**Background**

A specialist maker sells to jewellers, galleries and art shops through dealers. It wants a life-size posable right hand on a short forearm, styled like a bionic prosthesis. The hand displays jewellery and serves as an artist's model. It is not worn and has no power: people pose it by hand, many times a day, and it must stay as it is left.

**Goals**

- The fingers make a flat hand, a closed fist and a fan of at least 10° to each side. Thumb and index finger pinch a small pendant.
- The wrist bends at least 45° toward the palm and toward the back, and tilts at least 15° to each side. Its stiffness is set from outside with an ordinary key.
- With its base bolted to a shelf or a wall, the hand carries 2 kg on the palm, 50 mm beyond the wrist. The wrist holds 1 N m about each axis.
- A straight finger holds 1 N at its tip, and the thumb 2 N.
- A brief 20 N push on a stretched finger's tip breaks nothing.
- A dealer can renew a slack joint with hand tools.

**Constraints**

- 200 hands a year.
- Open and upright, about 320 mm tall; mass 350 g without jewellery.
- The base fits within 90 mm each way. Unloaded, the hand stands free on a level shelf at every wrist angle.
- One M6 hexagon-head bolt (ISO 4017) fixes it to a stand.
- Rings with bores of 18, 17, 16 and 15 mm, from index to little finger, slide on to halfway along the first segment.
- No fastener shows on the back of the hand.
- Indoor use in dry rooms.
- A premium product: looks and feel come before cost, but cost still matters.

**Design reasoning**

## What a hand that holds still must resist

The middle finger is longest, at 44.5 + 28 + 21.5 = 94 mm from knuckle to tip. The thumb is also 94 mm long from its first pivot. The brief's forces give these torques; the last column is an estimate for dry rubber at a friction of 0.3 to 0.5.

| Joint | Needed, N m | Friction gives, N m |
|---|---|---|
| Knuckle bend | 1 N × 94 mm = 0.09 | 0.13–0.21 |
| Knuckle spread | 0.09 | 0.11–0.18 |
| Finger middle joint | 1 N × 49.5 mm = 0.05 | 0.08–0.13 |
| Finger end joint | 0.02 | 0.06–0.11 |
| Thumb mound swing | 2 N × 104 mm = 0.21 | 0.33–0.48 |
| Thumb spread | 2 N × 94 mm = 0.19 | 0.20–0.33 |
| Thumb middle joint | 2 N × 54 mm = 0.11 | 0.14–0.23 |
| Thumb end joint | 0.05 | 0.08–0.13 |
| Wrist, hand level | 20 N × 50 mm = 1.0, plus about 0.2 for the hand itself | 1.2–2.0, set by a screw |

There are no motors, cables or hoses.

## Choices that shape the hand

| Question | Loses | Wins |
|---|---|---|
| Holding a finger's pose | A screw clamping nylon faces. 0.1 N m needs about 50 N (two faces, 3.5 mm radius, friction 0.3), and the joint slackens as the nylon creeps | Rubber O-rings squeezed 0.25 to 0.45 mm, which follow wear and creep |
| Knuckle | A plain ball joint, which also lets the finger roll about its length | A forked drum: it turns for spread and carries a cross pin for bending |
| Finger's root | A nylon neck, which breaks at 20 N (below) | An aluminium eye |
| Wrist | Two stacked friction hinges, with two settings and offset axes | A split socket on one ball, set by one screw |
| Foot | The forearm's own oval, which reaches only 23 mm behind the wrist | A round 88 mm plate, touching the shelf out to 45.5 mm |

The plate's size comes from the hand bent back by 60°. By estimate, still to be tested, the common centre of hand and forearm would then lie 40 to 41 mm behind the wrist on an 80 mm plate. That touches the shelf out to 41.5 mm, so about 1 mm would be in hand, and a full tilt on top might tip it. The 88 mm plate adds 4 mm all round and about 9 g, which draw the centre in to 39 to 40 mm.

## Finger hinges that brake themselves

Each segment but the tip ends in a slotted head. The next has a 4.6 mm tongue in that 5.0 mm slot, with an O-ring on each side. A 2 mm coiled spring pin grips the fork and runs in a 2.4 mm bore in the tongue. The rims on the back meet to stop the finger straight; a V on the palm side closes at 100° in the middle joints and 80° in the end joints.

A squeeze this small needs a true slot. Slots are therefore printed 0.08 mm narrow and milled to size. Each hinge is tried, and gets a cord 0.2 mm thicker or thinner if it slips at the wrong torque.

## Knuckles that take a shove

At the opening of the knuckle the finger narrows to 4 × 4.6 mm. A 20 N push at the tip gives 20 × 81 = 1,620 N mm there. Divided by 4.6 × 4²/6 = 12.3 mm³, that is about 130 MPa. PA12 breaks near 48 MPa; 6061-T6 yields near 275 MPa. Hence the aluminium eye, glued into the finger.

The same push levers the eye against the palm with 20 × 94 / 11 = 170 N and tries to pull the drum out. A 1.5 mm steel keeper, screwed to the palm, runs in the drum's groove and holds it. A straight finger's spread ends just past 15° each way, where its eye meets the sides of the opening; two keys in the palm's bore end a bent finger's at 15.5°.

## Thumb

The mound is a teardrop that swings through 70° on a shoulder screw at its foot and a peg at its tip. The thumb turns inside it on a second shoulder screw, then has two pinned joints. Together these bring its tip to the index finger's.

## One screw for the wrist

The forearm ends in a 41 mm ball. Two cheeks, carried by the palm, sit on it with a 22 × 2 mm O-ring each. A barrel in the ball gives the tilt axis, and a 5 mm axle across it the bend axis.

The far cheek is clamped to the palm. The thumb's cheek slides 0.8 mm in and 0.5 mm out, so the M2 wrist screw works in the finished hand. The rings touch the ball 11.7 mm from the bend axis, where 0.82 of their force lies along the screw. At a friction of 0.3, 1.2 N m needs 1,200 × 0.82 / (2 × 0.3 × 11.7) = 140 N, or 68 MPa in the screw. About the tilt axis the rings hold more, as they lie at least 16.9 mm from it. A brass bush spreads that pull into the nylon.

## Pieces and processes at 200 a year

Twenty-one sculpted shapes would each need a mould. Powder printing needs none and makes undercut sockets directly.

| Pieces | Material | Process, and what it asks |
|---|---|---|
| Forearm, palm, palm panel, thumb mound, 2 cheeks, 15 segments | PA12 | Powder printed, painted; hollows need ways out for powder, fits need 0.25 mm gaps |
| Base lid | Aluminium 6061-T6 | Milled, anodised |
| 4 knuckle eyes | Aluminium 6061-T6 | Milled, anodised |
| 4 knuckle drums | Aluminium 6061-T6 | Turned, then notched and forked on the mill |
| 4 keepers | Stainless steel 304 | Laser-cut, flat |
| Wrist barrel | Acetal | Turned |
| Wrist axle | Stainless steel 303 | Turned from hexagon bar |
| Wrist bush | Brass C360 | Turned, two flats milled |

Bought: 14 spring pins, 37 O-rings, two shoulder screws, socket and countersunk screws, and brass inserts.

The forearm's wall is 2.2 mm and the palm's main hollow leaves about 3.5 mm, to save mass. The lid has a 6.6 mm slot under a 10.3 × 4.4 mm channel, which takes the M6 head and keeps it from turning.

## Closing the hand, and opening it again

1. Build each finger from its tip, glue in its eye, pin on the drum and slide on the keeper.
2. Put the barrel into the ball, swing the cheeks on, then fit axle and wrist screw.
3. Put the drums into the palm from its front and screw down the keepers. Add thumb and mound, then the panel.
4. Set the palm on the cheeks, drive the two heel screws, and close the forearm with its lid.

Everything enters the palm from its front or from the wrist, so the back stays clean. Finger pins can be knocked through to renew rings. For a knuckle, the hand comes off the wrist and the panel off the palm.

## Check against the brief

The model that follows doesn't yet have the lighter hand, which holds up its release.

| Target | Verdict |
|---|---|
| Flat hand, fist, pinch | Met by the ranges: knuckles 15° back to 90°, then 100° and 80°; as drawn, thumb and index finger pinch a 23 mm disc; the thumb must swing aside for some index and middle finger moves |
| Fan 10° | Met: 15° each way, once the neighbouring fingers have moved out |
| Wrist 45° and 15° | Met: 60° each way; 30° and 20° |
| Stiffness set from outside | Met: one M2 screw in the thumb's cheek, for a 1.5 mm hexagon key |
| 2 kg, 1 N m at the wrist | To be tested; at the low end of the estimate there is nothing in hand. A slip would drop 2 kg, so the screw must be tightened to 1.5 × 1.2 = 1.8 N m at a friction of 0.3. Half as much squeeze again, 0.2 mm on each O-ring, takes 2 × 0.2 / 0.82 = 0.5 mm of the cheek's 0.8 mm. The screw then pulls 1.5 × 140 = 210 N; whether the nylon bears that has to be tested |
| 1 N and 2 N at the tips | To be tested; thumb spread has least in hand. At a friction of 0.3 the thumb's own weight takes about its last 0.01 N m, so it then needs the thicker cord |
| 20 N push | To be tested, once the keeper's bending and its insert's hold in the nylon are worked out. A lasting load at a stop should stay under 15 N. On a finger bent beyond about 50°, the nylon keys alone stop a sideways push; their strength is still to be calculated |
| Renewable joints | Met, with hand tools: a pin punch and hexagon keys |
| About 320 mm tall | Met: 130 + 94 + 94 × cos 12° = 316 mm |
| 350 g | Missed: estimated at 389 g. Of the 39 g to be saved, thinner palm walls and hollowed first segments give some 20 g by estimate, and the aluminium lid must be milled out for the other 19 g; how far their strength allows that has to be worked out |
| Base within 90 mm | Met: 88 mm |
| Stands at every wrist angle | To be tested; about 6 mm in hand when bent fully back. A full tilt on top moves the common centre some 10 mm sideways by estimate, to √(38² + 10²) = 39 mm from the plate's middle. The plate touches the shelf out to 43.7 mm from there, which leaves about 4 mm. Shot in the hollow forearm would add to that, but the hand is too heavy already. Milling out the lid lightens the foot, so this sum must be redone for the lighter hand |
| M6 bolt | Met: its head, 10 mm across flats and 4 mm high, fits the channel |
| Rings | To be tested on the ring finger, which is 15.8 mm thick at halfway before paint, for a 16 mm ring; if that sticks, the segment must be slimmed. Met on the others: 17.2, 16.5 and 14.6 mm for 18, 17 and 15 mm |
| Clean back | Met: screws enter from the front, the sides or below, pins from the digits' sides |
| Posed many times a day | Not shown: how long rings and slots keep their grip needs an endurance test |
| Cost | Not costed; printing, painting and the fitting of each hinge must be priced before release |

design.py (build123d, millimetres) builds the pieces and their assembly, and ends with product, the parts list, where each made piece names the folder of its shop programs. Its other words: bodies: what moves as one, the first standing still; joins: how the copies of a body hold; joints: a tree, each at 0 in the pose drawn; flexible: thin and springy; stops: copies that meet at the end of a range; order: each copy with the way it comes from, and how far; show: about six seconds of the product at work; stands: false if it is held, hung or bolted down; mounted: what a wall, door or bench holds; prop: only held or worked on; carries: the load of its use; yearly: how many are made in a year; spec: the ratings, loads, sizes and flows of such a product; turn: leaves its place by turning; drives: what moves each axis; tools: tool points with their payload. Part 1 of 2:

FILE: design.py
"""A life-size posable right on a short forearm, held in pose by rubber friction rings.

+x is the back of the hand, +y the little finger's side. Each segment of a digit has its nearer pin on
its own y axis and runs along its own z. Palm, panel and cheeks have the wrist's centre as their origin.
"""
import math
from functools import cache
from typing import NamedTuple

from build123d import *


BLUE, BLUE_PLASTIC, TOUCHED_IN = "#1257b4 paint", "#1257b4 plastic", "#3579b8 paint"  # pins' ends and screws' heads are touched in
BLUE_ANODISED = "#1257b4 anodised aluminium"
GAP = 0.25  # between printed faces that pass each other
SEAM = 0.1  # between printed faces that meet
LEAD_IN = 0.3  # on bores, spigots and tongues
END_PLAY = 0.02  # at a face that a screw or a friction ring keeps shut
RIM_ROUND = 0.8  # on the wavy rims, the notches and the posts at the wrist
FAR = 150  # reach of a cutter that runs right through


class Ring(NamedTuple):
    """A friction ring: an O-ring of 80 Shore A, fitted dry. It is stretched onto a boss, or else pressed into its pocket, and so stays in while the hinge is closed."""
    bore: float
    cord: float
    squeeze: float
    boss: bool = True


class Head(NamedTuple):
    """A hinge of a digit: half its thickness and width, its friction rings, and its range."""
    thick: float
    wide: float
    ring: Ring
    bend: int


class Digit(NamedTuple):
    """Lengths from pin to pin, the two outer hinges, their roll about the digit, and the three bends as posed."""
    lengths: tuple
    heads: tuple
    roll: float
    bends: tuple


class Knuckle(NamedTuple):
    """Centre and radius of a knuckle, the radius of its finger's root, and the spread as posed."""
    at: tuple
    ball: float
    root: float
    spread: float


# Friction rings. At a friction of 0.3 to 0.5 a joint slips at, in N m: end joint 0.06 to 0.11, middle joint and thumb's end joint 0.08 to 0.13,
# knuckle 0.13 to 0.21, spread 0.11 to 0.18, thumb's middle joint 0.14 to 0.23, thumb's spread 0.2 to 0.33, mound 0.33 to 0.48
END_RING, MIDDLE_RING, THUMB_RING, EYE_RING = Ring(3.5, 1.8, 0.25, boss=False), Ring(4, 2, 0.45), Ring(6, 2, 0.45), Ring(4, 2, 0.35, boss=False)
DRUM_RING, HUB_RING, MOUND_RING, CHEEK_RING = Ring(9, 1.8, 0.4), Ring(6, 2.5, 0.55), Ring(8, 3, 0.7), Ring(22, 2, 0.4)
# A ring that is pressed into its pocket can spread only toward the pin, and so is squeezed less than one on a boss.
# With the forks' slots milled, print and cord together keep a printed hinge's squeeze within 0.2. Each hinge is tried for its slip torque;
# one that misses it, new or worn, takes a cord 0.2 thicker or thinner: of the same bore on a boss, of the same outside diameter in a pocket
RING_GRIP, GROOVE = 0.15, 1.27  # on the radius; a groove's width in cords

# Digits
DIGITS = {
    "Index finger": Digit((42, 25.5, 21.5), (Head(7.3, 8.1, MIDDLE_RING, 100), Head(5.8, 7.1, END_RING, 80)), 0, (25.5, 58, 3)),
    "Middle finger": Digit((44.5, 28, 21.5), (Head(7.5, 8.1, MIDDLE_RING, 100), Head(5.8, 7.1, END_RING, 80)), 3, (25, 0, 0)),
    "Ring finger": Digit((41, 26.5, 20), (Head(7, 7.1, MIDDLE_RING, 100), Head(5.5, 6.1, END_RING, 80)), 5, (31.5, 0, 13)),
    "Little finger": Digit((30, 20.5, 17), (Head(6.3, 7.1, MIDDLE_RING, 100), Head(5.1, 6.1, END_RING, 80)), 10, (50, 0, 0)),
    "Thumb": Digit((40, 27, 27), (Head(8.8, 9.6, THUMB_RING, 60), Head(7.1, 8.6, MIDDLE_RING, 80)), -128, (41, 22, 3)),
}
KNUCKLES = {
    "Index finger": Knuckle((26.5, -29, 96.5), 11, 9, 0),
    "Middle finger": Knuckle((29.5, -9, 94), 11.5, 8.5, 0),
    "Ring finger": Knuckle((25.5, 10.5, 86), 11, 8.2, 3),
    "Little finger": Knuckle((14, 28.5, 77), 10.5, 7.6, 10),
}
HOOD, HOOD_SIDE = 1, 0.7  # a head lies this far under the skin of the back, whose rim is a stop, and of the sides
RIM_ANGLE = 47  # the palm-side rim of a socket, from the segment's axis
NECK = 0.93  # a head's neck, as a share of the head
TONGUE = 4.6
TONGUE_PLAY = 0.2  # each side
SLOT = TONGUE + 2 * TONGUE_PLAY
TONGUE_SUNK = 0.3  # a tongue lies this far under the skin
MOUTH = 0.5  # the lead-in of an edge that a friction ring rides over
PIN_D, PIN_RUN = 2, 2.4  # a spring pin's gripping bore, and its running bore, which clears the free pin's 2.13 to 2.35
PIN_WALL = 0.2  # as a share of a pin's diameter
PIN_STOCK, SLOT_STOCK = 0.05, 0.08  # a gripping bore and a fork's slot are printed this much small, and then drilled or milled to size
RUN_PLAY = 0.2  # of a printed bore on a pivot screw or an axle
NAIL_DEPTH, NAIL_ROOT, NAIL_DRAFT = 0.5, 0.47, 20  # the root as a share of the tip's length
NAIL, THUMB_NAIL = (0.66, 0.42), (0.78, 0.2)  # half width and corner radius, as shares of the tip's half width
THUMB_NOTCH, THUMB_ARCH = (2.7, 0.5), (1.3, 7.2, 1.4)  # depth and corner of the end joint's square notch; from, to and rise of the arches in the link's rim
# A fingertip: along, pad, back, half width, as shares of its length and its head's thickness and width
TIP_ROWS = [(-0.06, 1, 1, 1), (0.17, 0.99, 1, 1), (0.42, 1.03, 0.92, 1), (0.65, 0.95, 0.84, 0.95), (0.83, 0.69, 0.8, 0.83),
            (0.94, 0.32, 0.76, 0.61), (0.988, -0.04, 0.68, 0.34), (1, -0.3, 0.52, 0.12)]
LITTLE_TIP_ROWS = [(-0.06, 1, 1, 1), (0.17, 0.95, 1, 1), (0.42, 0.86, 0.94, 1), (0.65, 0.68, 0.88, 0.95), (0.83, 0.42, 0.86, 0.83),
                   (0.94, 0.1, 0.84, 0.61), (0.988, -0.2, 0.76, 0.34), (1, -0.42, 0.62, 0.12)]
THUMB_TIP_ROWS = [(-0.06, 1, 1, 1), (0.2, 1.12, 0.95, 1), (0.45, 1.12, 0.82, 0.96), (0.67, 0.94, 0.72, 0.89), (0.84, 0.66, 0.66, 0.78),
                  (0.945, 0.32, 0.6, 0.58), (0.989, 0.02, 0.5, 0.33), (1, -0.18, 0.36, 0.12)]

# Knuckles: a forked drum in each
PALM_TWIST, PALM_LEAN = 8, 12
KNUCKLE_BACK, KNUCKLE_BEND, SPREAD = 15, 90, 15
DRUM_D, DRUM_FRONT, DRUM_SHOULDER, DRUM_BACK, DRUM_PLAY = 13, 5.2, 5.7, 7.7, 0.15
DRUM_FLOOR, DRUM_END, DRUM_CORNER = 4.7, 5.2, 1.5  # the slot's floor ends the finger's bend
DRUM_PIN, DRUM_VEE, DRUM_VEE_END = 12, 2.4, 3.3  # the pin's length; the apex and the end of the vee that leads the eye's rings into the slot
DRUM_SPIGOT = DRUM_RING.bore + 2 * RING_GRIP  # its ring is squeezed radially, and so puts no thrust on the drum
RING_SEAT_D, RING_SEAT_CORNER = DRUM_SPIGOT + 2 * (DRUM_RING.cord - DRUM_RING.squeeze), 0.5
EYE_R, EYE_LEAN, STOP_PLAY = 4.6, 26, 0.05  # the finger's eye in the drum; its leaning back ends the stretch, and its sides a stretched finger's spread
# Two keys in the palm run in notches behind the drum's groove and end the spread at every bend, so that a bent finger's eye stays in line with its opening
KEY_ARC, KEY_CREST, KEY_CORNER, KEY_FRONT = 40, 5.1, 0.8, 3.3
KEYWAY_ARC, KEYWAY_ROOT, KEYWAY_CORNER = KEY_ARC + 2 * SPREAD + 1, 4.8, 1
TANG, TANG_TOP, TANG_ROUNDS, GLUE_GAP = 4, 20.5, (4, 1), 0.15  # the eye's tang in the finger; rounds at its root and its end
# A steel keeper, screwed to the palm, reaches into a groove of each drum: a push of 20 N against the back stop pulls the drum with 170 N.
KEEPER_W, KEEPER_T, KEEPER_SEAT, KEEPER_FOOT, KEEPER_SCREW_Z = 8, 1.5, 3, 12.2, 10
KEEPER_LUG = 2.9  # the radius round its screw, which stands far enough from the drum to leave the insert a full wall
KEEPER_GROOVE, KEEPER_END_PLAY, KEEPER_PLAY, KEEPER_ROUND, KEEPER_BOSS = 11.2, 0.1, 0.2, 0.5, 5.5  # the groove's root diameter; the boss under the screw
COVER_TOP, COVER_BACK, COVER_HEAD_ROOM = 5.2, -1.3, 1.2  # the panel's four tongues that close the keepers' pockets
CROWN_DROP, CROWN_R = 1.1, 18  # a knuckle's flattened top lets its finger slide on

# Thumb mound and the thumb's root
MOUND_FOOT, MOUND_TILT = (-6, -14, 23), (13.5, 16)
MOUND_TURN, MOUND_SWING = 19.5, (-10, 60)  # as posed, and from there toward the palm and away from it
# Outline: radius, height
MOUND_ROWS = [(11, -5), (17, 2), (21.2, 10), (22.3, 19.5), (20.4, 29), (14.4, 42), (10.6, 52), (7.6, 60), (4.4, 66)]
MOUND_GAP, MOUND_BOSS, SKIRT_START, SKIRT_SLOPE, SKIRT_CLEAR = 0.4, 8.5, 2, 24, (13.3, 3)  # the skirt hides the foot's bearing
MOUND_CAP, MOUND_PEG, MOUND_RAMP = 6, (4, 2), 0.8  # the ramp leads the foot's ring onto its seat
# Mound and thumb turn on low-head shoulder screws that seat on inserts: shoulder, thread and its length, head and its height
PIVOT_D, PIVOT_THREAD, PIVOT_HEAD, PIVOT_KEY = 4, (3, 4), (7, 1.5), 2
FOOT_SCREW, FOOT_SEAT = 5, -3.4  # the shoulder's length, and where the head bears under the boss: the ring's force closes through the screw
MOUND_WALL, MOUND_ROOF, MOUND_DRAIN = 4, 50, (4, 11.5, 40)  # drain holes: diameter, radius, bearing
MOUND_LUG, LUG_BEARING, LUG_ARC = (24.7, 16, 22), 15, 12  # the stop lug's radius, foot and top; where it stands
THUMB_PIVOT, THUMB_SPREAD = (-13, 3, 18), (-15, 35)
HUB_R, HUB_WIDE, HUB_FLAT, HUB_BOSS, HUB_ENTRY = 11.5, 10.4, 7, 6.2, 84
HUB_SCREW, HUB_SEAT = 20, 10.3  # the shoulder's length, and where its head lies, on the palm's side
WEB_R, WEB_ANGLES = 24, (-75, 5)  # the web that keeps the mound's pocket covered
TAIL_R, TAIL_HALF, TAIL_ANGLES = 14.5, 4, (-172, -150)  # the tail that ends the thumb's spread
# The thumb's first segment: z, x0, x1, y0, y1, fullness, turn
THUMB_ROWS = [(-1, -11.3, 8, -9.6, 9.6, 2, 0), (10, -11.4, 12.4, -9.7, 9.7, 2, 0), (20, -11.1, 13.6, -9.7, 9.7, 2, 0), (30, -10.3, 10.4, -9.4, 9.4, 2.1, 10)]

# Wrist: a split socket on a ball
WRIST_Z, WRIST_BALL = 130, 20.5
WRIST = Pos(0, 0, WRIST_Z)
WRIST_BEND, WRIST_TILT = 60, (-30, 20)  # tilt: to the little finger, to the thumb
CHEEK_R, CHEEK_MID, CHEEK_POLE, CHEEK_EDGE = 16.4, 12, 27.3, 13.4
CHEEK_GAP, SEAT_PLAY, LUG_PLAY = 0.4, 0.2, 0.15  # a cheek over the ball and in the palm, and the sides of the lug that slides
# The far cheek is clamped to the palm. The thumb's slides along the axle, on the tip of its heel screw, so that the wrist screw alone sets the friction.
HEEL_SCREW, LUG_X, LUG_R = (24.5, 12.5), {-1: (-2, 5), 1: (-4.5, 3.5)}, 3  # y and z of the heel screws; the cheeks' lugs
GUIDE_BOSS = 3  # the radius of the palm's boss round that screw's insert, for which the cheek is notched
AXLE_D, AXLE_RUN, AXLE_HEX, AXLE_HEAD = 5, 5.1, 8, 2.8
BARREL_D, BARREL_BACK, BARREL_CHAMFER, BARREL_PLAY = 10, 14, 0.5, 0.1
POST_HALF, KEEL = 12.8, (-5.5, 2)  # the keel carries the ball between the cheeks' two end positions
# The way that a post takes through the palm's rim: z, x0, x1, y0, y1, fullness
NOTCH_ROWS = [(-23, -24, 21.4, -17, 17, 4.2), (-13, -22.8, 21.3, -17.2, 17.2, 4.2), (-3, -21.3, 21.2, -17.5, 17.5, 3.9), (6, -19.4, 19.4, -17, 17, 2.7)]
SOCKET_GAP, LUG_SIZE, LUG_WAY = 0.4, (11, 8.5), 10  # a lug's way into the palm lies under it
AXLE_SEAT, AXLE_TAKE_UP, AXLE_LET_OUT, WRIST_SCREW_SEAT = 23.8, 0.8, 0.5, 25
# A brass bush in the thumb's cheek seats the wrist screw and bears the axle, which meets its floor when the take-up is used.
# It goes in from the inside and takes a quarter turn, so that the screw draws the two ears of its flange onto ledges in the cheek
BUSH_D, BUSH_LENGTH, BUSH_FLOOR, BUSH_PLAY, BUSH_TURN = 6.8, 4.1, 0.8, 0.15, 90
FLANGE_D, FLANGE_FLATS, FLANGE_T = 12, 7, 1.6
BUSH_SEAT = Pos(0, -WRIST_SCREW_SEAT, 0) * Rot(-90, 0, 0)
AXLE_END = WRIST_SCREW_SEAT - BUSH_FLOOR - AXLE_TAKE_UP
AXLE_THREAD, AXLE_PILOT, AXLE_CENTRE = 8.5, (1.6, 9.5), 2.4  # M2 depth, its tap drill and depth, and the centre hole

# Forearm: z, x0, x1, y0, y1
FOREARM_ROWS = [(0, -34, 23.5, -35, 35), (30, -30.6, 21.8, -33.3, 33.3), (58, -28, 20.3, -31.7, 31.7), (82, -25.6, 19.6, -30.3, 30.3),
                (101, -23.7, 19.7, -29.5, 29.5), (114, -22.3, 20.4, -29.7, 29.7), (123, -21.2, 20.7, -29.7, 29.7), (129, -20.4, 20.4, -26, 26), (134, -19.2, 19.2, -19, 19)]
WRIST_BONE, WRIST_BONE_BLEND = (((12.5, 16.5, 114), 6), ((11, 16, 104), 3)), 6
FOREARM_WALL, FOREARM_ROOF, BALL_WALL, BALL_DRAIN = 2.2, 110.5, 3, (4, 8)  # the drains' diameter and x
# The wavy rims of forearm and palm: x, z from the wrist's centre
FOREARM_RIM = {-1: [(-26, -15.5), (-18, -11.2), (-10, -6.9), (-3, -5.4), (4, -5.9), (11, -9.4), (18, -13.9), (26, -16.4)],
               1: [(-26, -16), (-18, -12.5), (-10, -10.8), (-3, -10), (4, -10.2), (11, -11.3), (18, -13.3), (26, -15)]}
RIM_SPAN = 38  # the palm's rim runs straight between its two waves, this far to each side
PALM_RIM = {-1: [(-26, 14.5), (-18, 9.6), (-11, 6), (-5, 4.7), (3, 4.9), (11, 5.6), (18, 7.2), (26, 9.5)],
            1: [(-26, 14.5), (-18, 10), (-11, 7.6), (-5, 7), (3, 7), (11, 7.2), (18, 8), (26, 9.5)]}

# Palm: z, x0, x1, y0, y1, fullness, turn, bow, slope
PALM_ROWS = [(1, -20.6, 22, -29.5, 30, 2.1, 0, 0, 0), (15, -20.8, 21.8, -32.5, 31.5, 2.1, 0, 0, 0), (29, -16, 24, -37.5, 35, 2.2, 4, 0, 2),
             (44, -6, 28.2, -39.3, 38, 2.3, 7, 3, 6), (58, 0, 31.9, -38.7, 39.5, 2.5, 8, 6, 10), (71, 4.5, 34.8, -38.5, 39.5, 2.6, 9, 8, 14),
             (82, 9.5, 35.5, -38.8, 38, 2.7, 9, 9, 17), (91, 16.5, 30, -37, 33, 2.6, 9, 9, 18.5)]
BONE_ROOTS = {"Index finger": (11, -21, 40), "Middle finger": (15, -4, 40), "Ring finger": (14, 9, 38), "Little finger": (7, 22, 36)}
BONE_R, BONE_DROP, BONE_BLEND = 8.5, 1.8, 4
# Pads that swell the palm: two ends, each a centre and a radius
PADS, PAD_BLEND = [(((-0.5, -17, 38), 19.5), ((9, -24, 66), 8)), (((0, 16, 34), 13), ((8, 25, 58), 10))], 14
PANEL_LINE = [(-6.6, -10), (-6.6, 21), (12.6, 86), (19.5, 102)]  # x, z of the seam between palm and panel
MOUND_WINDOW = [(-24, 19), (-14, 21), (-6.5, 23.3), (1, 26), (8, 29), (14, 35), (16.6, 44), (17.4, 58), (18, 74), (16.4, 82), (12.8, 86.6)]  # x, z
RIDGE_FOOT = 6  # the ridges between the fingers belong to the palm down to here
PANEL_REVEAL, HEEL_PAD = 0.4, 2.4  # the seam stays open: the panel bears on its spigots and on a pad round each heel screw
PALM_WALL, ROOM_MOUND_WALL, ROOM_ROWS = 3.5, 4.2, slice(2, 6)
PANEL_SCREWS, PANEL_BOSS = [(17.1, -13.5, 79.4), (9.5, 14, 65.5)], 4.4  # a spigot and a screw under each pair of drums
COVER_RIB, SPIGOT_WEB = (17, 4), 8  # length and height of the rib from the index finger's tongue, and the web from it to a spigot

# Screws and heat-set inserts: thread, length, head diameter, head height; thread, length, outside diameter
SCREW, WRIST_SCREW, SCREW_HOLE, SCREW_RECESS = (2, 12, 3.8, 2), (2, 8, 3.8, 2), 2.3, 4.2
KEEPER_SCREW, KEEPER_HOLE = (2.5, 6, 4.5, 2.5), 2.7
PANEL_SCREW, PANEL_HOLE, PANEL_RECESS = (3, 10, 5.5, 3), 3.3, 5.9
LID_SCREW, SCREW_GRIP, HEEL_GRIP = (3, 10, 6.72, 1.86), 4.8, {-1: 6, 1: 4.8}  # the heel screws' heads lie level with the skin
INSERT_M2, INSERT_M3, INSERT_ROOM = (2, 4, 3), (3, 6, 4), 2  # the holes are this much deeper
KEEPER_INSERT, PIVOT_INSERT, TIGHT_ROOM = (2.5, 5, 3.5), (3, 4, 4), 1  # and theirs this much

# The lid that is also the base plate
LID_CENTRE, LID_T, LID_PLAY, LID_LEDGE = -5.2, 6, 0.2, 2
LID_OVAL = (51, 63, 22)  # depth, width and end radius of the spigot
PLATE_D, PLATE_T, PLATE_SHIFT = 88, 3, 7  # the plate reaches further back than the knuckles, to stay under the hand's weight at every angle of the wrist
LID_SCREWS, LID_HOLE, LID_SINK, LID_BOSS, LID_RIB = [(0, 26), (-16, -17), (16, -17)], 3.4, 7, 4.5, 18  # each boss is a rib this high on the forearm's wall
# T-slot for an M6 bolt, ISO 4017: the head enters at one end and lies in a roofed channel that keeps it from turning
BOLT_SLOT, BOLT_CHANNEL, BOLT_ENTRY, BOLT_RUN, CHANNEL_END = 6.6, 10.3, 12.5, 15, 2
CHANNEL_FLOOR, CHANNEL_HIGH, CHANNEL_WALL = 3, 4.4, 1.6

# Silver and amber jewellery that the hand displays; its openwork is a regular pattern
JEWEL_RIM, JEWEL_FLOOR, JEWEL_PITCH, JEWEL_HOLE = 0.8, 0.8, 2.1, (1.3, 1.8)
DISC_D, DISC_T, DISC_SLANT = 23, 3, 33
DISC_AT, DISC_TURN = (-30, -39.4, 265.8), 18
MEDAL_D, MEDAL_T, MEDAL_AMBER = 25, 3.5, -7  # its amber begins this far from its middle
BAND_BORE, BAND_WALL, BAND_W, BAND_AT = 17, 1.1, 5.5, (-0.5, 0, 22.5)
RING_TOP = Pos(9.3, 0, 0) * Rot(0, 83, 0) * Pos(2.5, 0, 0)
LINK_T, LINK_GAP, LINK_KNUCKLE = 2.4, 3, 5
# Its hinges: x, y, z and the links' height there
BRACELET = [(19.6, -17, 67.5, 17.5), (23.4, 10.3, 69, 17.5), (13.6, 25.6, 69, 14.5), (3.2, 33.6, 69, 12), (-11.1, 32.1, 69, 10), (-22.9, 24.1, 69.5, 10),
            (-27.8, 10.1, 70.5, 10), (-29.2, -2.9, 71.5, 10), (-25.9, -15.9, 71.5, 10), (-20.6, -26.6, 70, 10), (-7.6, -33.8, 67.5, 12), (8, -31.4, 67, 14.5)]


def rad(degrees):
    return math.radians(degrees)


def toward(angle, reach):
    """A point in a segment's side view, at an angle from its axis toward the palm."""
    return -reach * math.sin(rad(angle)), reach * math.cos(rad(angle))


def between(rows, steps):
    """The rows of a loft with smooth steps between them."""
    ends = [[2 * a - b for a, b in zip(rows[0], rows[1])], *rows, [2 * a - b for a, b in zip(rows[-1], rows[-2])]]
    places = [(k, i / steps) for k in range(len(rows) - 1) for i in range(steps)] + [(len(rows) - 2, 1)]
    return [[b + t * (c - a + t * (2 * a - 5 * b + 4 * c - d + t * (3 * (b - c) + d - a))) / 2 for a, b, c, d in zip(*ends[k:k + 4])] for k, t in places]


def oval(z, x0, x1, y0, y1, full=2.1, turn=0, bow=0, slope=0, count=16):
    """Points round a section: an ellipse at a fullness of 2, turned about z, bowed toward the palm, sloping down to +y."""
    points = []
    for k in range(count):
        t = rad(135 + 360 * k / count - turn)
        size = (abs(math.cos(t)) ** full + abs(math.sin(t)) ** full) ** (-1 / full)
        u, v = size * math.cos(t), size * math.sin(t)
        p = Vector((x1 - x0) / 2 * u - bow * v * v, (y1 - y0) / 2 * v).rotate(Axis.Z, turn) + Vector((x0 + x1) / 2, (y0 + y1) / 2)
        points.append(Vector(p.X, p.Y, z - p.Y * math.tan(rad(slope))))
    return points


def blend(a, b, radius):
    """The lesser of two distances, with the crease between them filled."""
    return min(a, b) - radius / 6 * max(1 - abs(a - b) / radius, 0) ** 3


def swollen(points, layers):
    """A section pushed out over what lies under the skin: layers of tapered rounds, each layer with its radius of blend."""
    def clear(p, gap):
        for rounds, radius in layers:
            for (a, ra), (b, rb) in rounds:
                run = [j - i for i, j in zip(a, b)]
                t = min(max(sum((q - i) * r for q, i, r in zip(p, a, run)) / sum(r * r for r in run), 0), 1)
                gap = blend(gap, math.dist(p, [i + t * r for i, r in zip(a, run)]) - ra - t * (rb - ra), radius)
        return gap

    out, up = [], (points[len(points) // 4] - points[0]).cross(points[len(points) // 2] - points[0])
    for k, point in enumerate(points):
        way = (points[(k + 1) % len(points)] - points[k - 1]).cross(up).normalized()
        low, high, p, w = 0, 16, tuple(point), tuple(way)
        for _ in range(16):
            lift = (low + high) / 2
            low, high = (lift, high) if clear([i + lift * j for i, j in zip(p, w)], lift) < 0 else (low, lift)
        out.append(point + way * low)
    return out


def lofted(sections):
    return Solid.make_loft([Wire([Edge.make_spline(s, periodic=True, parameters=list(range(len(s) + 1)))]) for s in sections])


def skin(rows, steps=3):
    return lofted([oval(*row) for row in between(rows, steps)])


def side_view(points, half=FAR, y=0):
    """A prism along y with this outline in x and z."""
    return Solid.extrude(Face(Wire.make_polygon([(x, y - half, z) for x, z in points])), (0, 2 * half, 0))


def sector(start, end, apex=0.0, half=FAR):
    """All that lies between two angles about the pin."""
    return side_view([(0, apex), *((x, z + apex) for x, z in (toward(start + (end - start) * k / 4, 45) for k in range(5)))], half)


def on_pin(radius, y0, y1):
    """A round along y."""
    return Solid.make_cylinder(radius, abs(y1 - y0), Plane((0, min(y0, y1), 0), x_dir=(0, 0, -1), z_dir=(0, 1, 0)))


def on_x(radius, x0, x1, y=0, z=0):
    """A round along x."""
    return Solid.make_cylinder(radius, abs(x1 - x0), Plane((min(x0, x1), y, z), x_dir=(0, 0, -1), z_dir=(1, 0, 0)))


def round_at(place, radius, z0, z1):
    """A round along a place's z."""
    return Solid.make_cylinder(radius, z1 - z0, Plane((0, 0, z0))).moved(place)


def block(x0, x1, y0, y1, z0, z1):
    return Solid.make_box(abs(x1 - x0), abs(y1 - y0), abs(z1 - z0), Plane((min(x0, x1), min(y0, y1), min(z0, z1))))


def ball(radius):
    """A sphere whose poles lie on x and whose seam lies underneath."""
    return Solid.make_sphere(radius, Plane((0, 0, 0), x_dir=(0, 0, -1), z_dir=(1, 0, 0)))


def head_body(radius, wide, half=None, start=180, arc=360):
    """An ellipsoid about the pin, cut off at half to each side."""
    reach = math.degrees(math.asin(half / wide)) if half else 83
    plane = Plane((0, 0, 0), x_dir=(toward(start, 1)[0], 0, toward(start, 1)[1]), z_dir=(toward(start + 90, 1)[0], 0, toward(start + 90, 1)[1]))
    edge = Edge.make_ellipse(radius, wide, plane, start_angle=-reach, end_angle=reach)
    a, b = edge @ 0, edge @ 1
    rim = Wire([edge, *Wire.make_polygon([b, (0, b.Y, 0), (0, a.Y, 0), a], close=False).edges()])
    return Solid.revolve(Face(rim), arc, Axis((0, 0, 0), (0, -1, 0)))


def bore(place, radius, depth, clear=0.1):
    """A hole with a lead-in, into a face that looks along the place's z."""
    with BuildPart() as part:
        with BuildSketch(Plane.XZ):
            Polygon((0, clear), (0, -depth), (radius, -depth), (radius, -LEAD_IN), (radius + LEAD_IN, 0), (radius + LEAD_IN, clear), align=None)
        revolve(axis=Axis.Z)
    return part.part.moved(place)


def insert_hole(place, insert, clear=0.1, room=INSERT_ROOM):
    return bore(place, insert[2] / 2, insert[1] + room, clear)


def ring_pocket(ring):
    """Inner radius, outer radius and depth of the pocket of a ring that is squeezed along its axis."""
    inner = (ring.bore / 2 + RING_GRIP) * ring.boss
    return inner, inner + GROOVE * ring.cord if ring.boss else ring.bore / 2 + ring.cord - RING_GRIP, ring.cord - ring.squeeze - TONGUE_PLAY


def tongue_bores(pin_bore, ring, face):
    """A pocket for a friction ring in each side of a tongue, and the running bore."""
    inner, outer, depth = ring_pocket(ring)
    pockets = [on_pin(outer, side * (face - depth), side * (face + 0.1)) for side in (-1, 1)]
    if ring.boss:
        pockets = [pocket - on_pin(inner, -FAR, FAR) for pocket in pockets]
    return [*pockets, bore(Pos(0, face if ring.boss else face - depth, 0) * Rot(-90, 0, 0), pin_bore / 2, 2 * face + 0.1)]


def neck(head, grow, angle):
    """The neck under a head, lying at an angle from the axis."""
    with BuildPart() as part:
        with BuildSketch(Plane.XY.rotated((0, -angle, 0))):
            Ellipse(NECK * (head.thick - HOOD) + grow, NECK * (head.wide - HOOD_SIDE) + grow, rotation=180)
        extrude(amount=1.9 * head.thick)
    return part.part


def with_fork(body, head, place, square_notch=None):
    """A segment's far end: a slotted head, with the skin cut back from it in a V."""
    r, w, slot = head.thick - HOOD, head.wide - HOOD_SIDE, (SLOT - SLOT_STOCK) / 2
    with BuildPart() as notch:
        with BuildSketch(Plane.YZ):
            if square_notch:
                RectangleRounded(2 * slot - 0.02, 2 * square_notch[0], square_notch[1])
            else:
                SlotOverall(1.25 * r, 2 * slot - 0.02, rotation=90)
        extrude(amount=2 * head.thick)
    with BuildPart() as mouth:
        with BuildSketch():
            edge = r * math.sqrt(1 - (slot / w) ** 2) - MOUTH
            Polygon((1 - edge, 1 - slot), (1 - edge, slot - 1), (-edge - 2, slot + 2), (-edge - 2, -slot - 2), align=None)
        revolve(axis=Axis.Y, revolution_arc=180)
    with BuildPart() as part:
        add(body)
        with Locations(place):
            add(sector(-90, RIM_ANGLE + head.bend), mode=Mode.SUBTRACT)
            add(head_body(r, w) - mouth.part)
            add(neck(head, 0, 180))
            add(head_body(head.thick - TONGUE_SUNK + GAP, head.wide - TONGUE_SUNK + GAP, slot), mode=Mode.SUBTRACT)
            add(notch.part, mode=Mode.SUBTRACT)
            add(on_pin((PIN_D - PIN_STOCK) / 2, -2 * w, 2 * w), mode=Mode.SUBTRACT)
    return part.part


def with_tongue(body, head, arch=None):
    """A segment's near end: a socket over the head before it, and a tongue with two ring pockets."""
    r, w = head.thick - HOOD, head.wide - HOOD_SIDE
    with BuildPart() as part:
        add(body)
        add(sector(RIM_ANGLE, 270, SEAM / 2), mode=Mode.SUBTRACT)
        add(head_body(r + GAP, w + GAP), mode=Mode.SUBTRACT)
        add(neck(head, GAP, 180 - head.bend), mode=Mode.SUBTRACT)
        add(on_pin(PIN_D / 2 + GAP, -2 * w, 2 * w), mode=Mode.SUBTRACT)
        if arch:
            start, end, rise = arch
            radius = ((end - start) ** 2 / 4 + rise ** 2) / (2 * rise)
            add(on_pin(radius, -2 * w, 2 * w).moved(Pos((start + end) / 2, 0, rise - radius)), mode=Mode.SUBTRACT)
        add(head_body(head.thick - TONGUE_SUNK, head.wide - TONGUE_SUNK, TONGUE / 2, start=110))
        add(tongue_bores(PIN_RUN, head.ring, TONGUE / 2), mode=Mode.SUBTRACT)
    return part.part


def eye_outline():
    """A knuckle eye with its tang, in x and z."""
    back, spine = toward(EYE_LEAN - 90, EYE_R), TANG - EYE_R
    root = back[1] + (back[0] - spine) / math.tan(rad(EYE_LEAN))
    with BuildSketch() as outline:
        with BuildLine():
            ThreePointArc(back, (0, -EYE_R), (-EYE_R, 0))
            Polyline((-EYE_R, 0), (-EYE_R, TANG_TOP), (spine, TANG_TOP), (spine, root), back)
        make_face()
        fillet(outline.vertices().group_by(Axis.Y)[-2], TANG_ROUNDS[0])
        fillet(outline.vertices().group_by(Axis.Y)[-1], TANG_ROUNDS[1])
    return outline.sketch


def make_knuckle_eye():
    """The metal root of a finger: the neck that passes through the knuckle is too slim for nylon."""
    with BuildPart() as part:
        with BuildSketch(Plane.XZ):
            add(eye_outline())
        extrude(amount=TONGUE / 2, both=True)
        chamfer(part.edges().filter_by(Plane.XZ), LEAD_IN)
        add(tongue_bores(PIN_RUN, EYE_RING, TONGUE / 2), mode=Mode.SUBTRACT)
    return part.part


def row(z, pad, back, wide, full=2.1, turn=0):
    return z, -pad, back, -wide, wide, full, turn


def finger_base(name):
    """A finger's first segment: a socket on the knuckle, and a mortise for the tang of its eye."""
    digit, knuckle = DIGITS[name], KNUCKLES[name]
    length, head, root, roll = digit.lengths[0], digit.heads[0], knuckle.root, digit.roll
    t, w, socket = head.thick, head.wide, knuckle.ball + GAP
    rim = math.sqrt(socket ** 2 - (root - 0.5) ** 2)
    rows = [row(2, 1.12 * root, 1.03 * root, 1.02 * root, 2.3), row(0.28 * length, 1.05 * root, root, 0.98 * root, 2.15),
            row(0.52 * length, 1.03 * root, 0.46 * (root + t) + 0.3, 0.48 * (root + w), 2.1, roll / 2),
            row(0.77 * length, 0.5 * (root + t), t, w, 2.1, roll), row(length + 1, t, t, w, 2.1, roll)]
    with BuildPart() as mortise:
        with BuildSketch(Plane.XZ):
            add(eye_outline())
            offset(amount=GLUE_GAP)
            with Locations((0, TANG_TOP + END_PLAY)):
                Rectangle(4 * EYE_R, 1, align=(Align.CENTER, Align.MIN), mode=Mode.SUBTRACT)
        extrude(amount=TONGUE / 2 + GLUE_GAP, both=True)
    with BuildPart() as part:
        add(with_fork(skin(rows), head, Pos(0, 0, length) * Rot(0, 0, roll)))
        add(side_view([(20, rim), (-0.45 * root, rim), (-0.6 * root, rim - 2.4), (-20, rim - 5), (-20, -5), (20, -5)]), mode=Mode.SUBTRACT)
        add(ball(socket), mode=Mode.SUBTRACT)
        add(mortise.part, mode=Mode.SUBTRACT)
    return part.part


def middle_segment(name, arch=None, square_notch=None):
    length, (near, far) = DIGITS[name].lengths[1], DIGITS[name].heads
    t0, t1, w0, w1 = near.thick, far.thick, near.wide, far.wide
    rows = [row(-1, t0, t0, w0), row(0.23 * length, t0, 0.97 * t0, w0), row(0.5 * length, 0.55 * (t0 + t1), 0.48 * (t0 + t1), 0.5 * (w0 + w1)),
            row(0.77 * length, 1.08 * t1, t1, w1), row(length + 1, t1, t1, w1)]
    return with_fork(with_tongue(skin(rows), near, arch), far, Pos(0, 0, length), square_notch)


def tip_segment(name, shape=TIP_ROWS, nail_shape=NAIL):
    """A fingertip with its sunk nail."""
    length, head = DIGITS[name].lengths[2], DIGITS[name].heads[1]
    body, nail_bed = (skin([row(z * length + sunk, pad * head.thick, back * head.thick - sunk, wide * (head.wide - sunk)) for z, pad, back, wide in shape]) for sunk in (0, NAIL_DEPTH))
    half, corner = (share * head.wide for share in nail_shape)
    with BuildPart() as nail:
        for x in (0.2 * head.thick, 1.2 * head.thick):
            flare = (x - head.thick / 2) * math.tan(rad(NAIL_DRAFT))
            with BuildSketch(Plane.YZ.offset(x)):
                with Locations((0, (NAIL_ROOT + 1.3) / 2 * length + NAIL_DEPTH)):
                    RectangleRounded(2 * (half + flare), (1.3 - NAIL_ROOT) * length + 2 * flare, corner)
        loft()
        add(nail_bed, mode=Mode.SUBTRACT)
    with BuildPart() as part:
        add(with_tongue(body, head))
        add(nail.part, mode=Mode.SUBTRACT)
    return part.part


def make_index_finger_base():
    return finger_base("Index finger")


def make_index_finger_link():
    return middle_segment("Index finger")


def make_index_finger_tip():
    return tip_segment("Index finger")


def make_middle_finger_base():
    return finger_base("Middle finger")


def make_middle_finger_link():
    return middle_segment("Middle finger")


def make_middle_finger_tip():
    return tip_segment("Middle finger")


def make_ring_finger_base():
    return finger_base("Ring finger")


def make_ring_finger_link():
    return middle_segment("Ring finger")


def make_ring_finger_tip():
    return tip_segment("Ring finger")


def make_little_finger_base():
    return finger_base("Little finger")


def make_little_finger_link():
    return middle_segment("Little finger")


def make_little_finger_tip():
    return tip_segment("Little finger", LITTLE_TIP_ROWS)


def make_thumb_link():
    return middle_segment("Thumb", THUMB_ARCH, THUMB_NOTCH)


def make_thumb_tip():
    return tip_segment("Thumb", THUMB_TIP_ROWS, THUMB_NAIL)


def thumb_skin(grow=0.0):
    digit = DIGITS["Thumb"]
    rows = [*THUMB_ROWS, row(digit.lengths[0] + 1, digit.heads[0].thick, digit.heads[0].thick, digit.heads[0].wide, 2.1, digit.roll + 180)]
    return skin([(z, x0 - grow, x1 + grow, y0 - grow, y1 + grow, full, turn) for z, x0, x1, y0, y1, full, turn in rows])


def wheel_sector(radius, wide, half, angles):
    return head_body(radius, wide, half, start=angles[0], arc=angles[1] - angles[0])


def make_thumb_base():
    """The thumb's first segment, with the hub, the web and the stop tail that turn in the mound."""
    digit = DIGITS["Thumb"]
    with BuildPart() as flats:
        for side in (-1, 1):
            with BuildSketch(Plane.XZ.offset(side * HUB_FLAT)):
                SlotCenterPoint(toward(HUB_ENTRY - digit.bends[0], -5), (0, 0), 2 * (HUB_BOSS + MOUND_GAP))
            extrude(amount=side * 5)
    with BuildPart() as part:
        add(with_fork(thumb_skin(), digit.heads[0], Pos(0, 0, digit.lengths[0]) * Rot(0, 0, digit.roll)))
        add(flats.part, mode=Mode.SUBTRACT)
        add(head_body(HUB_R, HUB_WIDE, start=0) - flats.part)
        add(wheel_sector(WEB_R, HUB_WIDE, None, WEB_ANGLES) - flats.part)
        add(wheel_sector(TAIL_R, HUB_WIDE, TAIL_HALF, TAIL_ANGLES))
        add(tongue_bores(PIVOT_D + RUN_PLAY, HUB_RING, HUB_FLAT), mode=Mode.SUBTRACT)
    return part.part


def mound_body(grow=0.0):
    """The mound's teardrop, or the room round it."""
    rows = [(r + grow * (1.35 if z < 5 else 1.05), z) for r, z in MOUND_ROWS[:-1]] + [(MOUND_ROWS[-1][0] + grow, MOUND_ROWS[-1][1] + min(grow, GAP))]
    with BuildPart() as part:
        with BuildSketch(Plane.XZ):
            with BuildLine():
                Spline(*rows)
                Polyline(rows[-1], (0, rows[-1][1]), (0, rows[0][1]), rows[0])
            make_face()
        revolve(axis=Axis.Z)
    return part.part


def under_foot(start, drop=0.0):
    """What lies under the mound's foot: flat at the back, and falling away in front of start, where the skirt hangs."""
    return side_view([(40, -drop), (start, -drop), (start - 30, -drop - 30 * math.tan(rad(SKIRT_SLOPE))), (start - 30, -30), (40, -30)], 40)


def lug_sector(grow, start, end):
    radius, foot, top = MOUND_LUG
    plane = Plane.XZ.rotated((0, 0, start))
    return Solid.revolve(Face(Wire.make_polygon([plane.from_local_coords(p) for p in ((18, foot - grow), (radius + grow, foot - grow), (radius + grow, top + grow), (18, top + grow))])), end - start, Axis.Z)


HUB_END = Pos(0, HUB_SEAT - HUB_SCREW, 0) * Rot(-90, 0, 0)  # where a pivot screw's shoulder meets its insert, with z toward its head
FOOT_END = Pos(0, 0, FOOT_SEAT + FOOT_SCREW) * Rot(180, 0, 0)


def make_thumb_mound():
    """The mound: a hollow teardrop with a pocket for the thumb, a peg at its tip and a pilot bore and ring groove in its foot."""
    posed = DIGITS["Thumb"].bends[0]
    shut, wide_open = (posed + angle for angle in THUMB_SPREAD)
    top, wide = MOUND_ROWS[-1][1], HUB_WIDE + MOUND_GAP
    with BuildPart() as pocket:
        with BuildSketch(Plane.XY.rotated((0, -HUB_ENTRY, 0))):
            Ellipse(HUB_R + GAP, HUB_WIDE + GAP, rotation=180)
        extrude(amount=25)
        add(head_body(HUB_R + MOUND_GAP + 0.2, wide + 0.3, start=60))
        add(wheel_sector(WEB_R + MOUND_GAP, wide, None, (shut + WEB_ANGLES[0] - 0.3, wide_open)))
        add(sector(shut, HUB_ENTRY, half=THUMB_ROWS[1][4] + GAP))
        add((thumb_skin(MOUND_GAP) - block(-20, 20, -20, 20, -2, 4)).moved(Rot(0, -shut, 0)))
        add(wheel_sector(TAIL_R + MOUND_GAP, wide, TAIL_HALF + MOUND_GAP, (shut + TAIL_ANGLES[0] - 3, wide_open + TAIL_ANGLES[1] + 0.3)))
        bosses = [on_pin(HUB_BOSS, side * (HUB_FLAT + TONGUE_PLAY), side * 15) for side in (-1, 1)]
        add([boss.chamfer(HUB_RING.squeeze, None, boss.edges().filter_by(GeomType.CIRCLE)) for boss in bosses], mode=Mode.SUBTRACT)
        add([round_at(HUB_END, (PIVOT_D + RUN_PLAY / 2) / 2, 0, 40), round_at(HUB_END, PIVOT_HEAD[0] / 2 + GAP, HUB_SCREW + END_PLAY, 40)])
        add(round_at(HUB_END, PIVOT_INSERT[2] / 2, -PIVOT_INSERT[1] - TIGHT_ROOM, 0))
    drain_d, drain_r, drain_bearing = MOUND_DRAIN
    with BuildPart() as room:
        add(mound_body(-MOUND_WALL))
        add(block(THUMB_PIVOT[0] + HUB_BOSS + MOUND_WALL, 30, -30, 30, MOUND_WALL, MOUND_ROOF), mode=Mode.INTERSECT)
        Cylinder(MOUND_BOSS / 2, 2 * (FOOT_SEAT + FOOT_SCREW + PIVOT_INSERT[1] + TIGHT_ROOM + MOUND_WALL), mode=Mode.SUBTRACT)
        with Locations(THUMB_PIVOT):
            add(head_body(TAIL_R + MOUND_GAP + MOUND_WALL, wide + MOUND_WALL, start=90), mode=Mode.SUBTRACT)
            add(wheel_sector(WEB_R + MOUND_GAP + MOUND_WALL, wide + MOUND_WALL, None, (shut + WEB_ANGLES[0] - 10, wide_open)), mode=Mode.SUBTRACT)
        with PolarLocations(drain_r, 2, -drain_bearing, 4 * drain_bearing):
            Cylinder(drain_d / 2, 4 * MOUND_WALL)
    with BuildPart() as part:
        add(mound_body())
        add(room.part, mode=Mode.SUBTRACT)
        add(under_foot(-SKIRT_START), mode=Mode.SUBTRACT)
        Cylinder(MOUND_BOSS + MOUND_GAP, 10, align=(Align.CENTER, Align.CENTER, Align.MAX), mode=Mode.SUBTRACT)
        with Locations((0, 0, top)):
            Cylinder(MOUND_PEG[0] / 2, 2 * MOUND_PEG[1])
        chamfer(part.edges().sort_by(Axis.Z)[-1], LEAD_IN)
        add(lug_sector(0, LUG_BEARING - MOUND_TURN - LUG_ARC / 2, LUG_BEARING - MOUND_TURN + LUG_ARC / 2))
        inner, outer, depth = ring_pocket(MOUND_RING)
        with BuildSketch():
            Circle(outer)
            Circle(inner, mode=Mode.SUBTRACT)
        extrude(amount=depth, mode=Mode.SUBTRACT)
        add(bore(Rot(180, 0, 0), (PIVOT_D + RUN_PLAY / 2) / 2, FOOT_SEAT + FOOT_SCREW), mode=Mode.SUBTRACT)
        add(round_at(FOOT_END, PIVOT_INSERT[2] / 2, -PIVOT_INSERT[1] - TIGHT_ROOM, 0), mode=Mode.SUBTRACT)
        add(pocket.part.moved(Pos(*THUMB_PIVOT)), mode=Mode.SUBTRACT)
    return part.part


PALM_PLANE = Rot(0, 0, PALM_TWIST) * Rot(0, PALM_LEAN, 0)
MOUND_SEAT = Pos(*MOUND_FOOT) * Rot(*MOUND_TILT, 0)
MOUND = WRIST * MOUND_SEAT * Rot(0, 0, MOUND_TURN)


def seat(name):
    """A knuckle's place in the palm."""
    return Pos(*KNUCKLES[name].at) * PALM_PLANE


def drum_place(name):
    return WRIST * seat(name) * Rot(-KNUCKLES[name].spread, 0, 0)


def places(name):
    """The places of a digit's three segments, each on its nearer pin."""
    digit = DIGITS[name]
    root = MOUND * Pos(*THUMB_PIVOT) if name == "Thumb" else drum_place(name)
    base = root * Rot(0, -digit.bends[0], 0)
    middle = base * Pos(0, 0, digit.lengths[0]) * Rot(0, 0, digit.roll) * Rot(0, -digit.bends[1], 0)
    return base, middle, middle * Pos(0, 0, digit.lengths[1]) * Rot(0, -digit.bends[2], 0)


def key_outline(arc, root, corner):
    """Two opposite sectors outside a root circle: the palm's keys, or their notches in a drum."""
    with BuildSketch() as outline:
        for side in (1, -1):
            Polygon((0, 0), *((side * DRUM_D, side * end * DRUM_D * math.tan(rad(arc / 2))) for end in (-1, 1)), align=None)
        Circle(root, mode=Mode.SUBTRACT)
        fillet(outline.vertices().filter_by(lambda corner: abs(corner.X) < root), corner)
    return outline.sketch


def make_knuckle_drum():
    """The cross piece of a knuckle: it turns about x for spread, its fork carries the finger's pin, and its spigot runs in a friction ring."""
    with BuildPart() as part:
        add(on_x(DRUM_D / 2, -DRUM_FRONT, DRUM_SHOULDER))
        add(on_x(DRUM_SPIGOT / 2, 0, DRUM_BACK))
        chamfer([edge for edge in part.edges().filter_by(GeomType.CIRCLE) if edge.arc_center.X > DRUM_BACK - SEAM or edge.arc_center.X > 0 and edge.radius > DRUM_D / 2 - SEAM], LEAD_IN)
        with BuildSketch(Plane.YZ.offset(KEEPER_SEAT + KEEPER_END_PLAY)):
            Circle(DRUM_D)
            Circle(KEEPER_GROOVE / 2, mode=Mode.SUBTRACT)
        extrude(amount=-KEEPER_T - 2 * KEEPER_END_PLAY, mode=Mode.SUBTRACT)
        with BuildSketch(Plane.YZ.offset(KEEPER_SEAT)):
            add(key_outline(KEYWAY_ARC, KEYWAY_ROOT, KEYWAY_CORNER))
        extrude(amount=DRUM_BACK, mode=Mode.SUBTRACT)
        with BuildSketch(Plane.XY.offset(-DRUM_FLOOR)):
            with Locations((DRUM_END - DRUM_D, 0)):
                RectangleRounded(2 * DRUM_D, SLOT, DRUM_CORNER)
        extrude(amount=DRUM_D, mode=Mode.SUBTRACT)
        with BuildPart(mode=Mode.SUBTRACT):
            with BuildSketch(Plane.YZ.offset(DRUM_VEE_END)):
                Polygon((0, DRUM_VEE), (SLOT, DRUM_VEE + SLOT), (-SLOT, DRUM_VEE + SLOT), align=None)
            extrude(amount=-DRUM_D)
            with BuildSketch(Plane.YZ.offset(DRUM_VEE_END)):
                Polygon((0, DRUM_VEE), (0, DRUM_VEE + SLOT), (-SLOT, DRUM_VEE + SLOT), align=None)
            revolve(axis=Axis((DRUM_VEE_END, 0, 0), (0, 0, 1)), revolution_arc=180)
        add(on_pin(PIN_D / 2, -DRUM_D, DRUM_D), mode=Mode.SUBTRACT)
    return part.part


KEEPER = Pos(KEEPER_SEAT, 0, -KEEPER_SCREW_Z) * Rot(0, -90, 0)  # in a knuckle: z out of the palm, x toward the drum


def keeper_outline():
    """A keeper about its screw; its hollow edge runs in the drum's groove."""
    with BuildSketch() as outline:
        with Locations((KEEPER_SCREW_Z - KEEPER_FOOT, 0)):
            Rectangle(KEEPER_FOOT, KEEPER_W, align=(Align.MIN, Align.CENTER))
        Circle(KEEPER_LUG)
        with Locations((KEEPER_SCREW_Z, 0)):
            Circle(KEEPER_GROOVE / 2 + DRUM_PLAY, mode=Mode.SUBTRACT)
        fillet(outline.vertices(), KEEPER_ROUND)
    return outline.sketch


def make_knuckle_keeper():
    with BuildPart() as part:
        extrude(keeper_outline(), amount=KEEPER_T)
        Hole(KEEPER_HOLE / 2)
    return part.part


def cheek_outline(grow=0.0):
    """Half the outside of a wrist cheek, in x and y, from its axis round to its pole."""
    r, pole = CHEEK_R + grow, CHEEK_POLE + grow
    arc = Edge.make_ellipse(r, pole - CHEEK_MID, Plane((0, CHEEK_MID, 0)), start_angle=0, end_angle=90)
    return Face(Wire([arc, *Wire.make_polygon([(0, pole), (0, 0), (r, 0), (r, CHEEK_MID)], close=False).edges()]))


def cheek_body(side, grow=0.0):
    """A cheek with its lug, before the ball's seat is cut, or its seat in the palm; side is -1 for the thumb's, which has room to slide."""
    (y, z), high, slides = HEEL_SCREW, LUG_SIZE[1] + LUG_WAY * (grow > 0), side < 0 < grow
    inward, outward = (AXLE_TAKE_UP, AXLE_LET_OUT) if slides else (0, 0)
    front, back = LUG_X[side][0] - min(grow, LUG_PLAY if slides else END_PLAY), LUG_X[side][1] + min(grow, LUG_PLAY)
    with BuildPart() as part:
        revolve(cheek_outline(min(grow, SEAT_PLAY)).moved(Pos(0, outward, 0) * Rot(0, 90, 0)), axis=Axis.Y)
        add(block(-30, 30, -1, CHEEK_EDGE - grow - inward, -30, 30), mode=Mode.SUBTRACT)
        if side < 0:
            boss = GUIDE_BOSS + GAP - grow
            with BuildSketch(Plane.YZ.offset(front)):
                with Locations((y - boss - AXLE_LET_OUT + outward, z - boss)):
                    RectangleRounded(4 * boss, 4 * boss, boss, align=Align.MIN)
            extrude(amount=-CHEEK_R, mode=Mode.SUBTRACT)
        with BuildSketch(Plane.YZ.offset(front)):
            with Locations((y + LUG_R + outward + grow, z + LUG_R + grow)):
                RectangleRounded(LUG_SIZE[0] + inward + outward + 2 * grow, high + 2 * grow, LUG_R - 0.5, align=Align.MAX)
        extrude(amount=back - front)
    return part.part if side > 0 else part.part.mirror(Plane.XZ)


def cheek_ring_y():
    """How far from the wrist's centre a cheek's friction ring lies on the ball."""
    return math.sqrt((WRIST_BALL + CHEEK_RING.cord / 2 - CHEEK_RING.squeeze) ** 2 - ((CHEEK_RING.bore + CHEEK_RING.cord) / 2) ** 2)

def wrist_cheek(side):
    """A cheek with its seat on the ball and the ring's groove."""
    cord, mean, y = CHEEK_RING.cord, (CHEEK_RING.bore + CHEEK_RING.cord) / 2, cheek_ring_y()
    with BuildPart() as part:
        add(cheek_body(side))
        add(ball(WRIST_BALL + CHEEK_GAP), mode=Mode.SUBTRACT)
        with BuildSketch(Plane.YZ):
            with Locations(Location((side * y, -mean), math.degrees(math.atan2(-mean, side * y)))):
                with Locations((-cord / 2, 0)):
                    Rectangle(2 * cord, GROOVE * cord)
        revolve(axis=Axis.Y, mode=Mode.SUBTRACT)
    return part.part


def flange_outline(grow=0.0):
    """The wrist bush's flange, with its ears along x."""
    with BuildSketch() as outline:
        Circle(FLANGE_D / 2 + grow)
        Rectangle(2 * FLANGE_D, FLANGE_FLATS + 2 * grow, mode=Mode.INTERSECT)
    return outline.sketch


def bush_room():
    """The room in which the bush's ears turn, up to two stops in the sense that tightens the screw, and their way in between the ledges."""
    stop = FLANGE_FLATS / 2 + BUSH_PLAY
    with BuildPart() as part:
        with BuildSketch(Plane.XY.offset(-GAP)):
            Circle(FLANGE_D / 2 + BUSH_PLAY)
            with PolarLocations(0, 2), Locations((stop, stop)):
                Rectangle(FLANGE_D, FLANGE_D, align=Align.MIN, mode=Mode.SUBTRACT)
        extrude(amount=GAP + FLANGE_T)
        extrude(flange_outline(BUSH_PLAY).moved(Rot(0, 0, -BUSH_TURN)), amount=2 * BUSH_LENGTH)
    return part.part


def make_thumb_side_cheek():
    """The sliding cheek: the bush locks into it from its inside, and the heel screw's tip guides its lug in a slot."""
    y, z = HEEL_SCREW
    with BuildPart() as part:
        add(wrist_cheek(-1))
        add(bush_room().moved(BUSH_SEAT), mode=Mode.SUBTRACT)
        add(on_pin(SCREW_RECESS / 2, -WRIST_SCREW_SEAT, -30), mode=Mode.SUBTRACT)
        with BuildSketch(Plane.YZ.offset(LUG_X[-1][1])):
            with Locations((-y - (AXLE_TAKE_UP - AXLE_LET_OUT) / 2, z)):
                SlotCenterToCenter(AXLE_TAKE_UP + AXLE_LET_OUT, SCREW_HOLE)
        extrude(amount=-LUG_SIZE[0], mode=Mode.SUBTRACT)
    return part.part


def make_wrist_bush():
    """Along z from the face that seats the wrist screw."""
    with BuildPart() as part:
        Cylinder(BUSH_D / 2, BUSH_LENGTH, align=(Align.CENTER, Align.CENTER, Align.MIN))
        extrude(flange_outline(), amount=FLANGE_T)
        add(bore(Pos(0, 0, BUSH_LENGTH), AXLE_RUN / 2, BUSH_LENGTH - BUSH_FLOOR), mode=Mode.SUBTRACT)
        Hole(SCREW_HOLE / 2)
    return part.part


def make_far_side_cheek():
    with BuildPart() as part:
        add(wrist_cheek(1))
        add(on_pin((AXLE_D + RUN_PLAY) / 2, 0, AXLE_SEAT), mode=Mode.SUBTRACT)
        add(insert_hole(heel_place(1), INSERT_M2, clear=5, room=LUG_X[1][1] - LUG_X[1][0]), mode=Mode.SUBTRACT)
        with BuildSketch(Plane.XZ.offset(-AXLE_SEAT)):
            RegularPolygon(AXLE_HEX / 2 + 0.1, 6, major_radius=False)
        extrude(amount=-10, mode=Mode.SUBTRACT)
    return part.part


def make_wrist_axle():
    """The bending axle, along z from under its hexagon head; the wrist screw goes into its end."""
    length = AXLE_SEAT + AXLE_END
    with BuildPart() as part:
        Cylinder(AXLE_D / 2, length, align=(Align.CENTER, Align.CENTER, Align.MIN))
        chamfer(part.edges().sort_by(Axis.Z)[-1], LEAD_IN)
        with BuildSketch():
            RegularPolygon(AXLE_HEX / 2, 6, major_radius=False)
        extrude(amount=-AXLE_HEAD)
        with Locations((0, 0, length)):
            CounterSinkHole(WRIST_SCREW[0] / 2, AXLE_CENTRE / 2, AXLE_THREAD, 60)
            Hole(AXLE_PILOT[0] / 2, AXLE_PILOT[1])
    return part.part


def make_wrist_barrel():
    """The tilting barrel, along x; its domed end closes the ball, and the axle passes across it."""
    r = BARREL_D / 2
    shoulder = -math.sqrt(WRIST_BALL ** 2 - r ** 2)
    with BuildPart() as part:
        with BuildSketch():
            with BuildLine():
                Polyline((-WRIST_BALL, 0), (BARREL_BACK, 0), (BARREL_BACK, r - BARREL_CHAMFER), (BARREL_BACK - BARREL_CHAMFER, r), (shoulder, r))
                RadiusArc((shoulder, r), (-WRIST_BALL, 0), -WRIST_BALL)
            make_face()
        revolve(axis=Axis.X)
        add(on_pin(AXLE_RUN / 2, -BARREL_D, BARREL_D), mode=Mode.SUBTRACT)
    return part.part


def wave(points, y, away):
    """A rim's wavy line at y, closed on the side that is cut away."""
    line = Edge.make_spline([Vector(x, y, z) for x, z in points])
    a, b = line @ 0, line @ 1
    return Wire([line, *Wire.make_polygon([b, (b.X, y, away), (a.X, y, away), a], close=False).edges()])


def oval_arcs(size, grow=0.0):
    """An oval of four arcs: the point where a side and an end meet, and their radii."""
    a, b, r = size[0] / 2 + grow, size[1] / 2 + grow, size[2] + grow
    side = (a * a + (b - r) ** 2 - r * r) / (2 * (a - r))
    return r * (side - a) / (side - r), (b - r) * side / (side - r), side, r


def lid_outline(grow=0.0):
    x, y, side, end = oval_arcs(LID_OVAL, grow)
    with BuildSketch() as outline:
        with BuildLine():
            for way in (1, -1):
                RadiusArc((way * x, -way * y), (way * x, way * y), -side)
                RadiusArc((way * x, way * y), (-way * x, way * y), -end)
        make_face()
    return outline.sketch


def channel_housing():
    """The block on the lid that roofs the T-slot: half its width, its two ends and its top."""
    return BOLT_ENTRY / 2 + CHANNEL_WALL, -BOLT_RUN - BOLT_ENTRY / 2 - CHANNEL_WALL, CHANNEL_END + BOLT_CHANNEL / 2 + CHANNEL_WALL, CHANNEL_FLOOR + CHANNEL_HIGH + CHANNEL_WALL


def make_base_lid():
    half, start, end, top = channel_housing()
    with BuildPart() as part:
        with BuildSketch():
            with Locations((PLATE_SHIFT, 0)):
                Circle(PLATE_D / 2)
        extrude(amount=PLATE_T)
        chamfer(part.edges().filter_by(GeomType.CIRCLE), LEAD_IN)
        extrude(lid_outline(), amount=LID_T)
        chamfer(part.edges().group_by(Axis.Z)[-1], LEAD_IN)
        add(block(-half, half, start, end, LID_T, top))
        with BuildSketch():
            SlotCenterPoint((0, (CHANNEL_END - BOLT_RUN) / 2), (0, CHANNEL_END), BOLT_SLOT)
            with Locations((0, -BOLT_RUN)):
                Circle(BOLT_ENTRY / 2)
        extrude(amount=CHANNEL_FLOOR + CHANNEL_HIGH, mode=Mode.SUBTRACT)
        with BuildSketch(Plane.XY.offset(CHANNEL_FLOOR)):
            SlotCenterPoint((0, (CHANNEL_END - BOLT_RUN) / 2), (0, CHANNEL_END), BOLT_CHANNEL)
        extrude(amount=CHANNEL_HIGH, mode=Mode.SUBTRACT)
        with Locations(*(Pos(x, y) * Rot(180, 0, 0) for x, y in LID_SCREWS)):
            CounterSinkHole(LID_HOLE / 2, LID_SINK / 2, counter_sink_angle=90)
    return part.part


def cheek_way(grow):
    """All that the cheeks pass through as the wrist tilts."""
    with BuildPart() as part:
        outline = cheek_outline(grow)
        revolve(outline + outline.mirror(Plane.YZ), axis=Axis.X)
    return part.part


def axle_way(grow=0.0):
    """The fan in which the axle rocks through the ball; its flanks end the tilt."""
    reach = WRIST_BALL + 5
    with BuildPart() as part:
        with BuildSketch(Plane.YZ):
            for tilt in WRIST_TILT:
                Rectangle(2 * reach, AXLE_RUN + 2 * grow, rotation=tilt)
            for side in (1, -1):
                Polygon((0, 0), *[(side * reach * math.cos(rad(t)), side * reach * math.sin(rad(t))) for t in WRIST_TILT], align=None)
        extrude(amount=AXLE_D / 2 + GAP + grow, both=True)
    return part.part


def forearm_room():
    """The room for ballast, with the lid's seat and bosses, and the hollow of the ball, which drains into it."""
    inside = [(z, x0 + FOREARM_WALL, x1 - FOREARM_WALL, y0 + FOREARM_WALL, y1 - FOREARM_WALL) for z, x0, x1, y0, y1 in FOREARM_ROWS[:6]]
    drain_d, drain_x = BALL_DRAIN
    with BuildPart() as hollow:
        add(ball(WRIST_BALL - BALL_WALL))
        add([on_x(BARREL_D / 2 + FOREARM_WALL, -30, 30), axle_way(FOREARM_WALL)], mode=Mode.SUBTRACT)
        with Locations(*((side * drain_x, sum(KEEL) / 2, -BARREL_D) for side in (-1, 1))):
            Cylinder(drain_d / 2, CHEEK_POLE, align=(Align.CENTER, Align.CENTER, Align.MAX))
    with BuildPart() as part:
        add(skin(inside))
        add([block(-50, 50, -50, 50, -1, LID_T + LID_LEDGE), block(-50, 50, -50, 50, FOREARM_ROOF, 140)], mode=Mode.SUBTRACT)
        add(cheek_way(SOCKET_GAP + FOREARM_WALL).moved(WRIST), mode=Mode.SUBTRACT)
        add(hollow.part.moved(WRIST))
        with Locations((LID_CENTRE, 0, 0)):
            add(Solid.extrude(lid_outline(-LID_LEDGE).face(), (0, 0, LID_T + LID_LEDGE + 1)))
            add(Solid.extrude(lid_outline(LID_PLAY).face(), (0, 0, LID_T)))
            add(Solid.extrude_taper(lid_outline(LID_PLAY + 2 * LEAD_IN).face(), (0, 0, 3 * LEAD_IN), 45).moved(Pos(0, 0, PLATE_T + GAP - LEAD_IN)))
        with BuildSketch(Plane((LID_CENTRE, 0, LID_T))):
            for x, y in LID_SCREWS:
                SlotCenterPoint((1.5 * x, 1.5 * y), (x, y), 2 * LID_BOSS)
        extrude(amount=LID_RIB, mode=Mode.SUBTRACT)
        with Locations(*((LID_CENTRE + x, y, LID_T) for x, y in LID_SCREWS)):
            add(insert_hole(Rot(180, 0, 0), INSERT_M3))
    return part.part
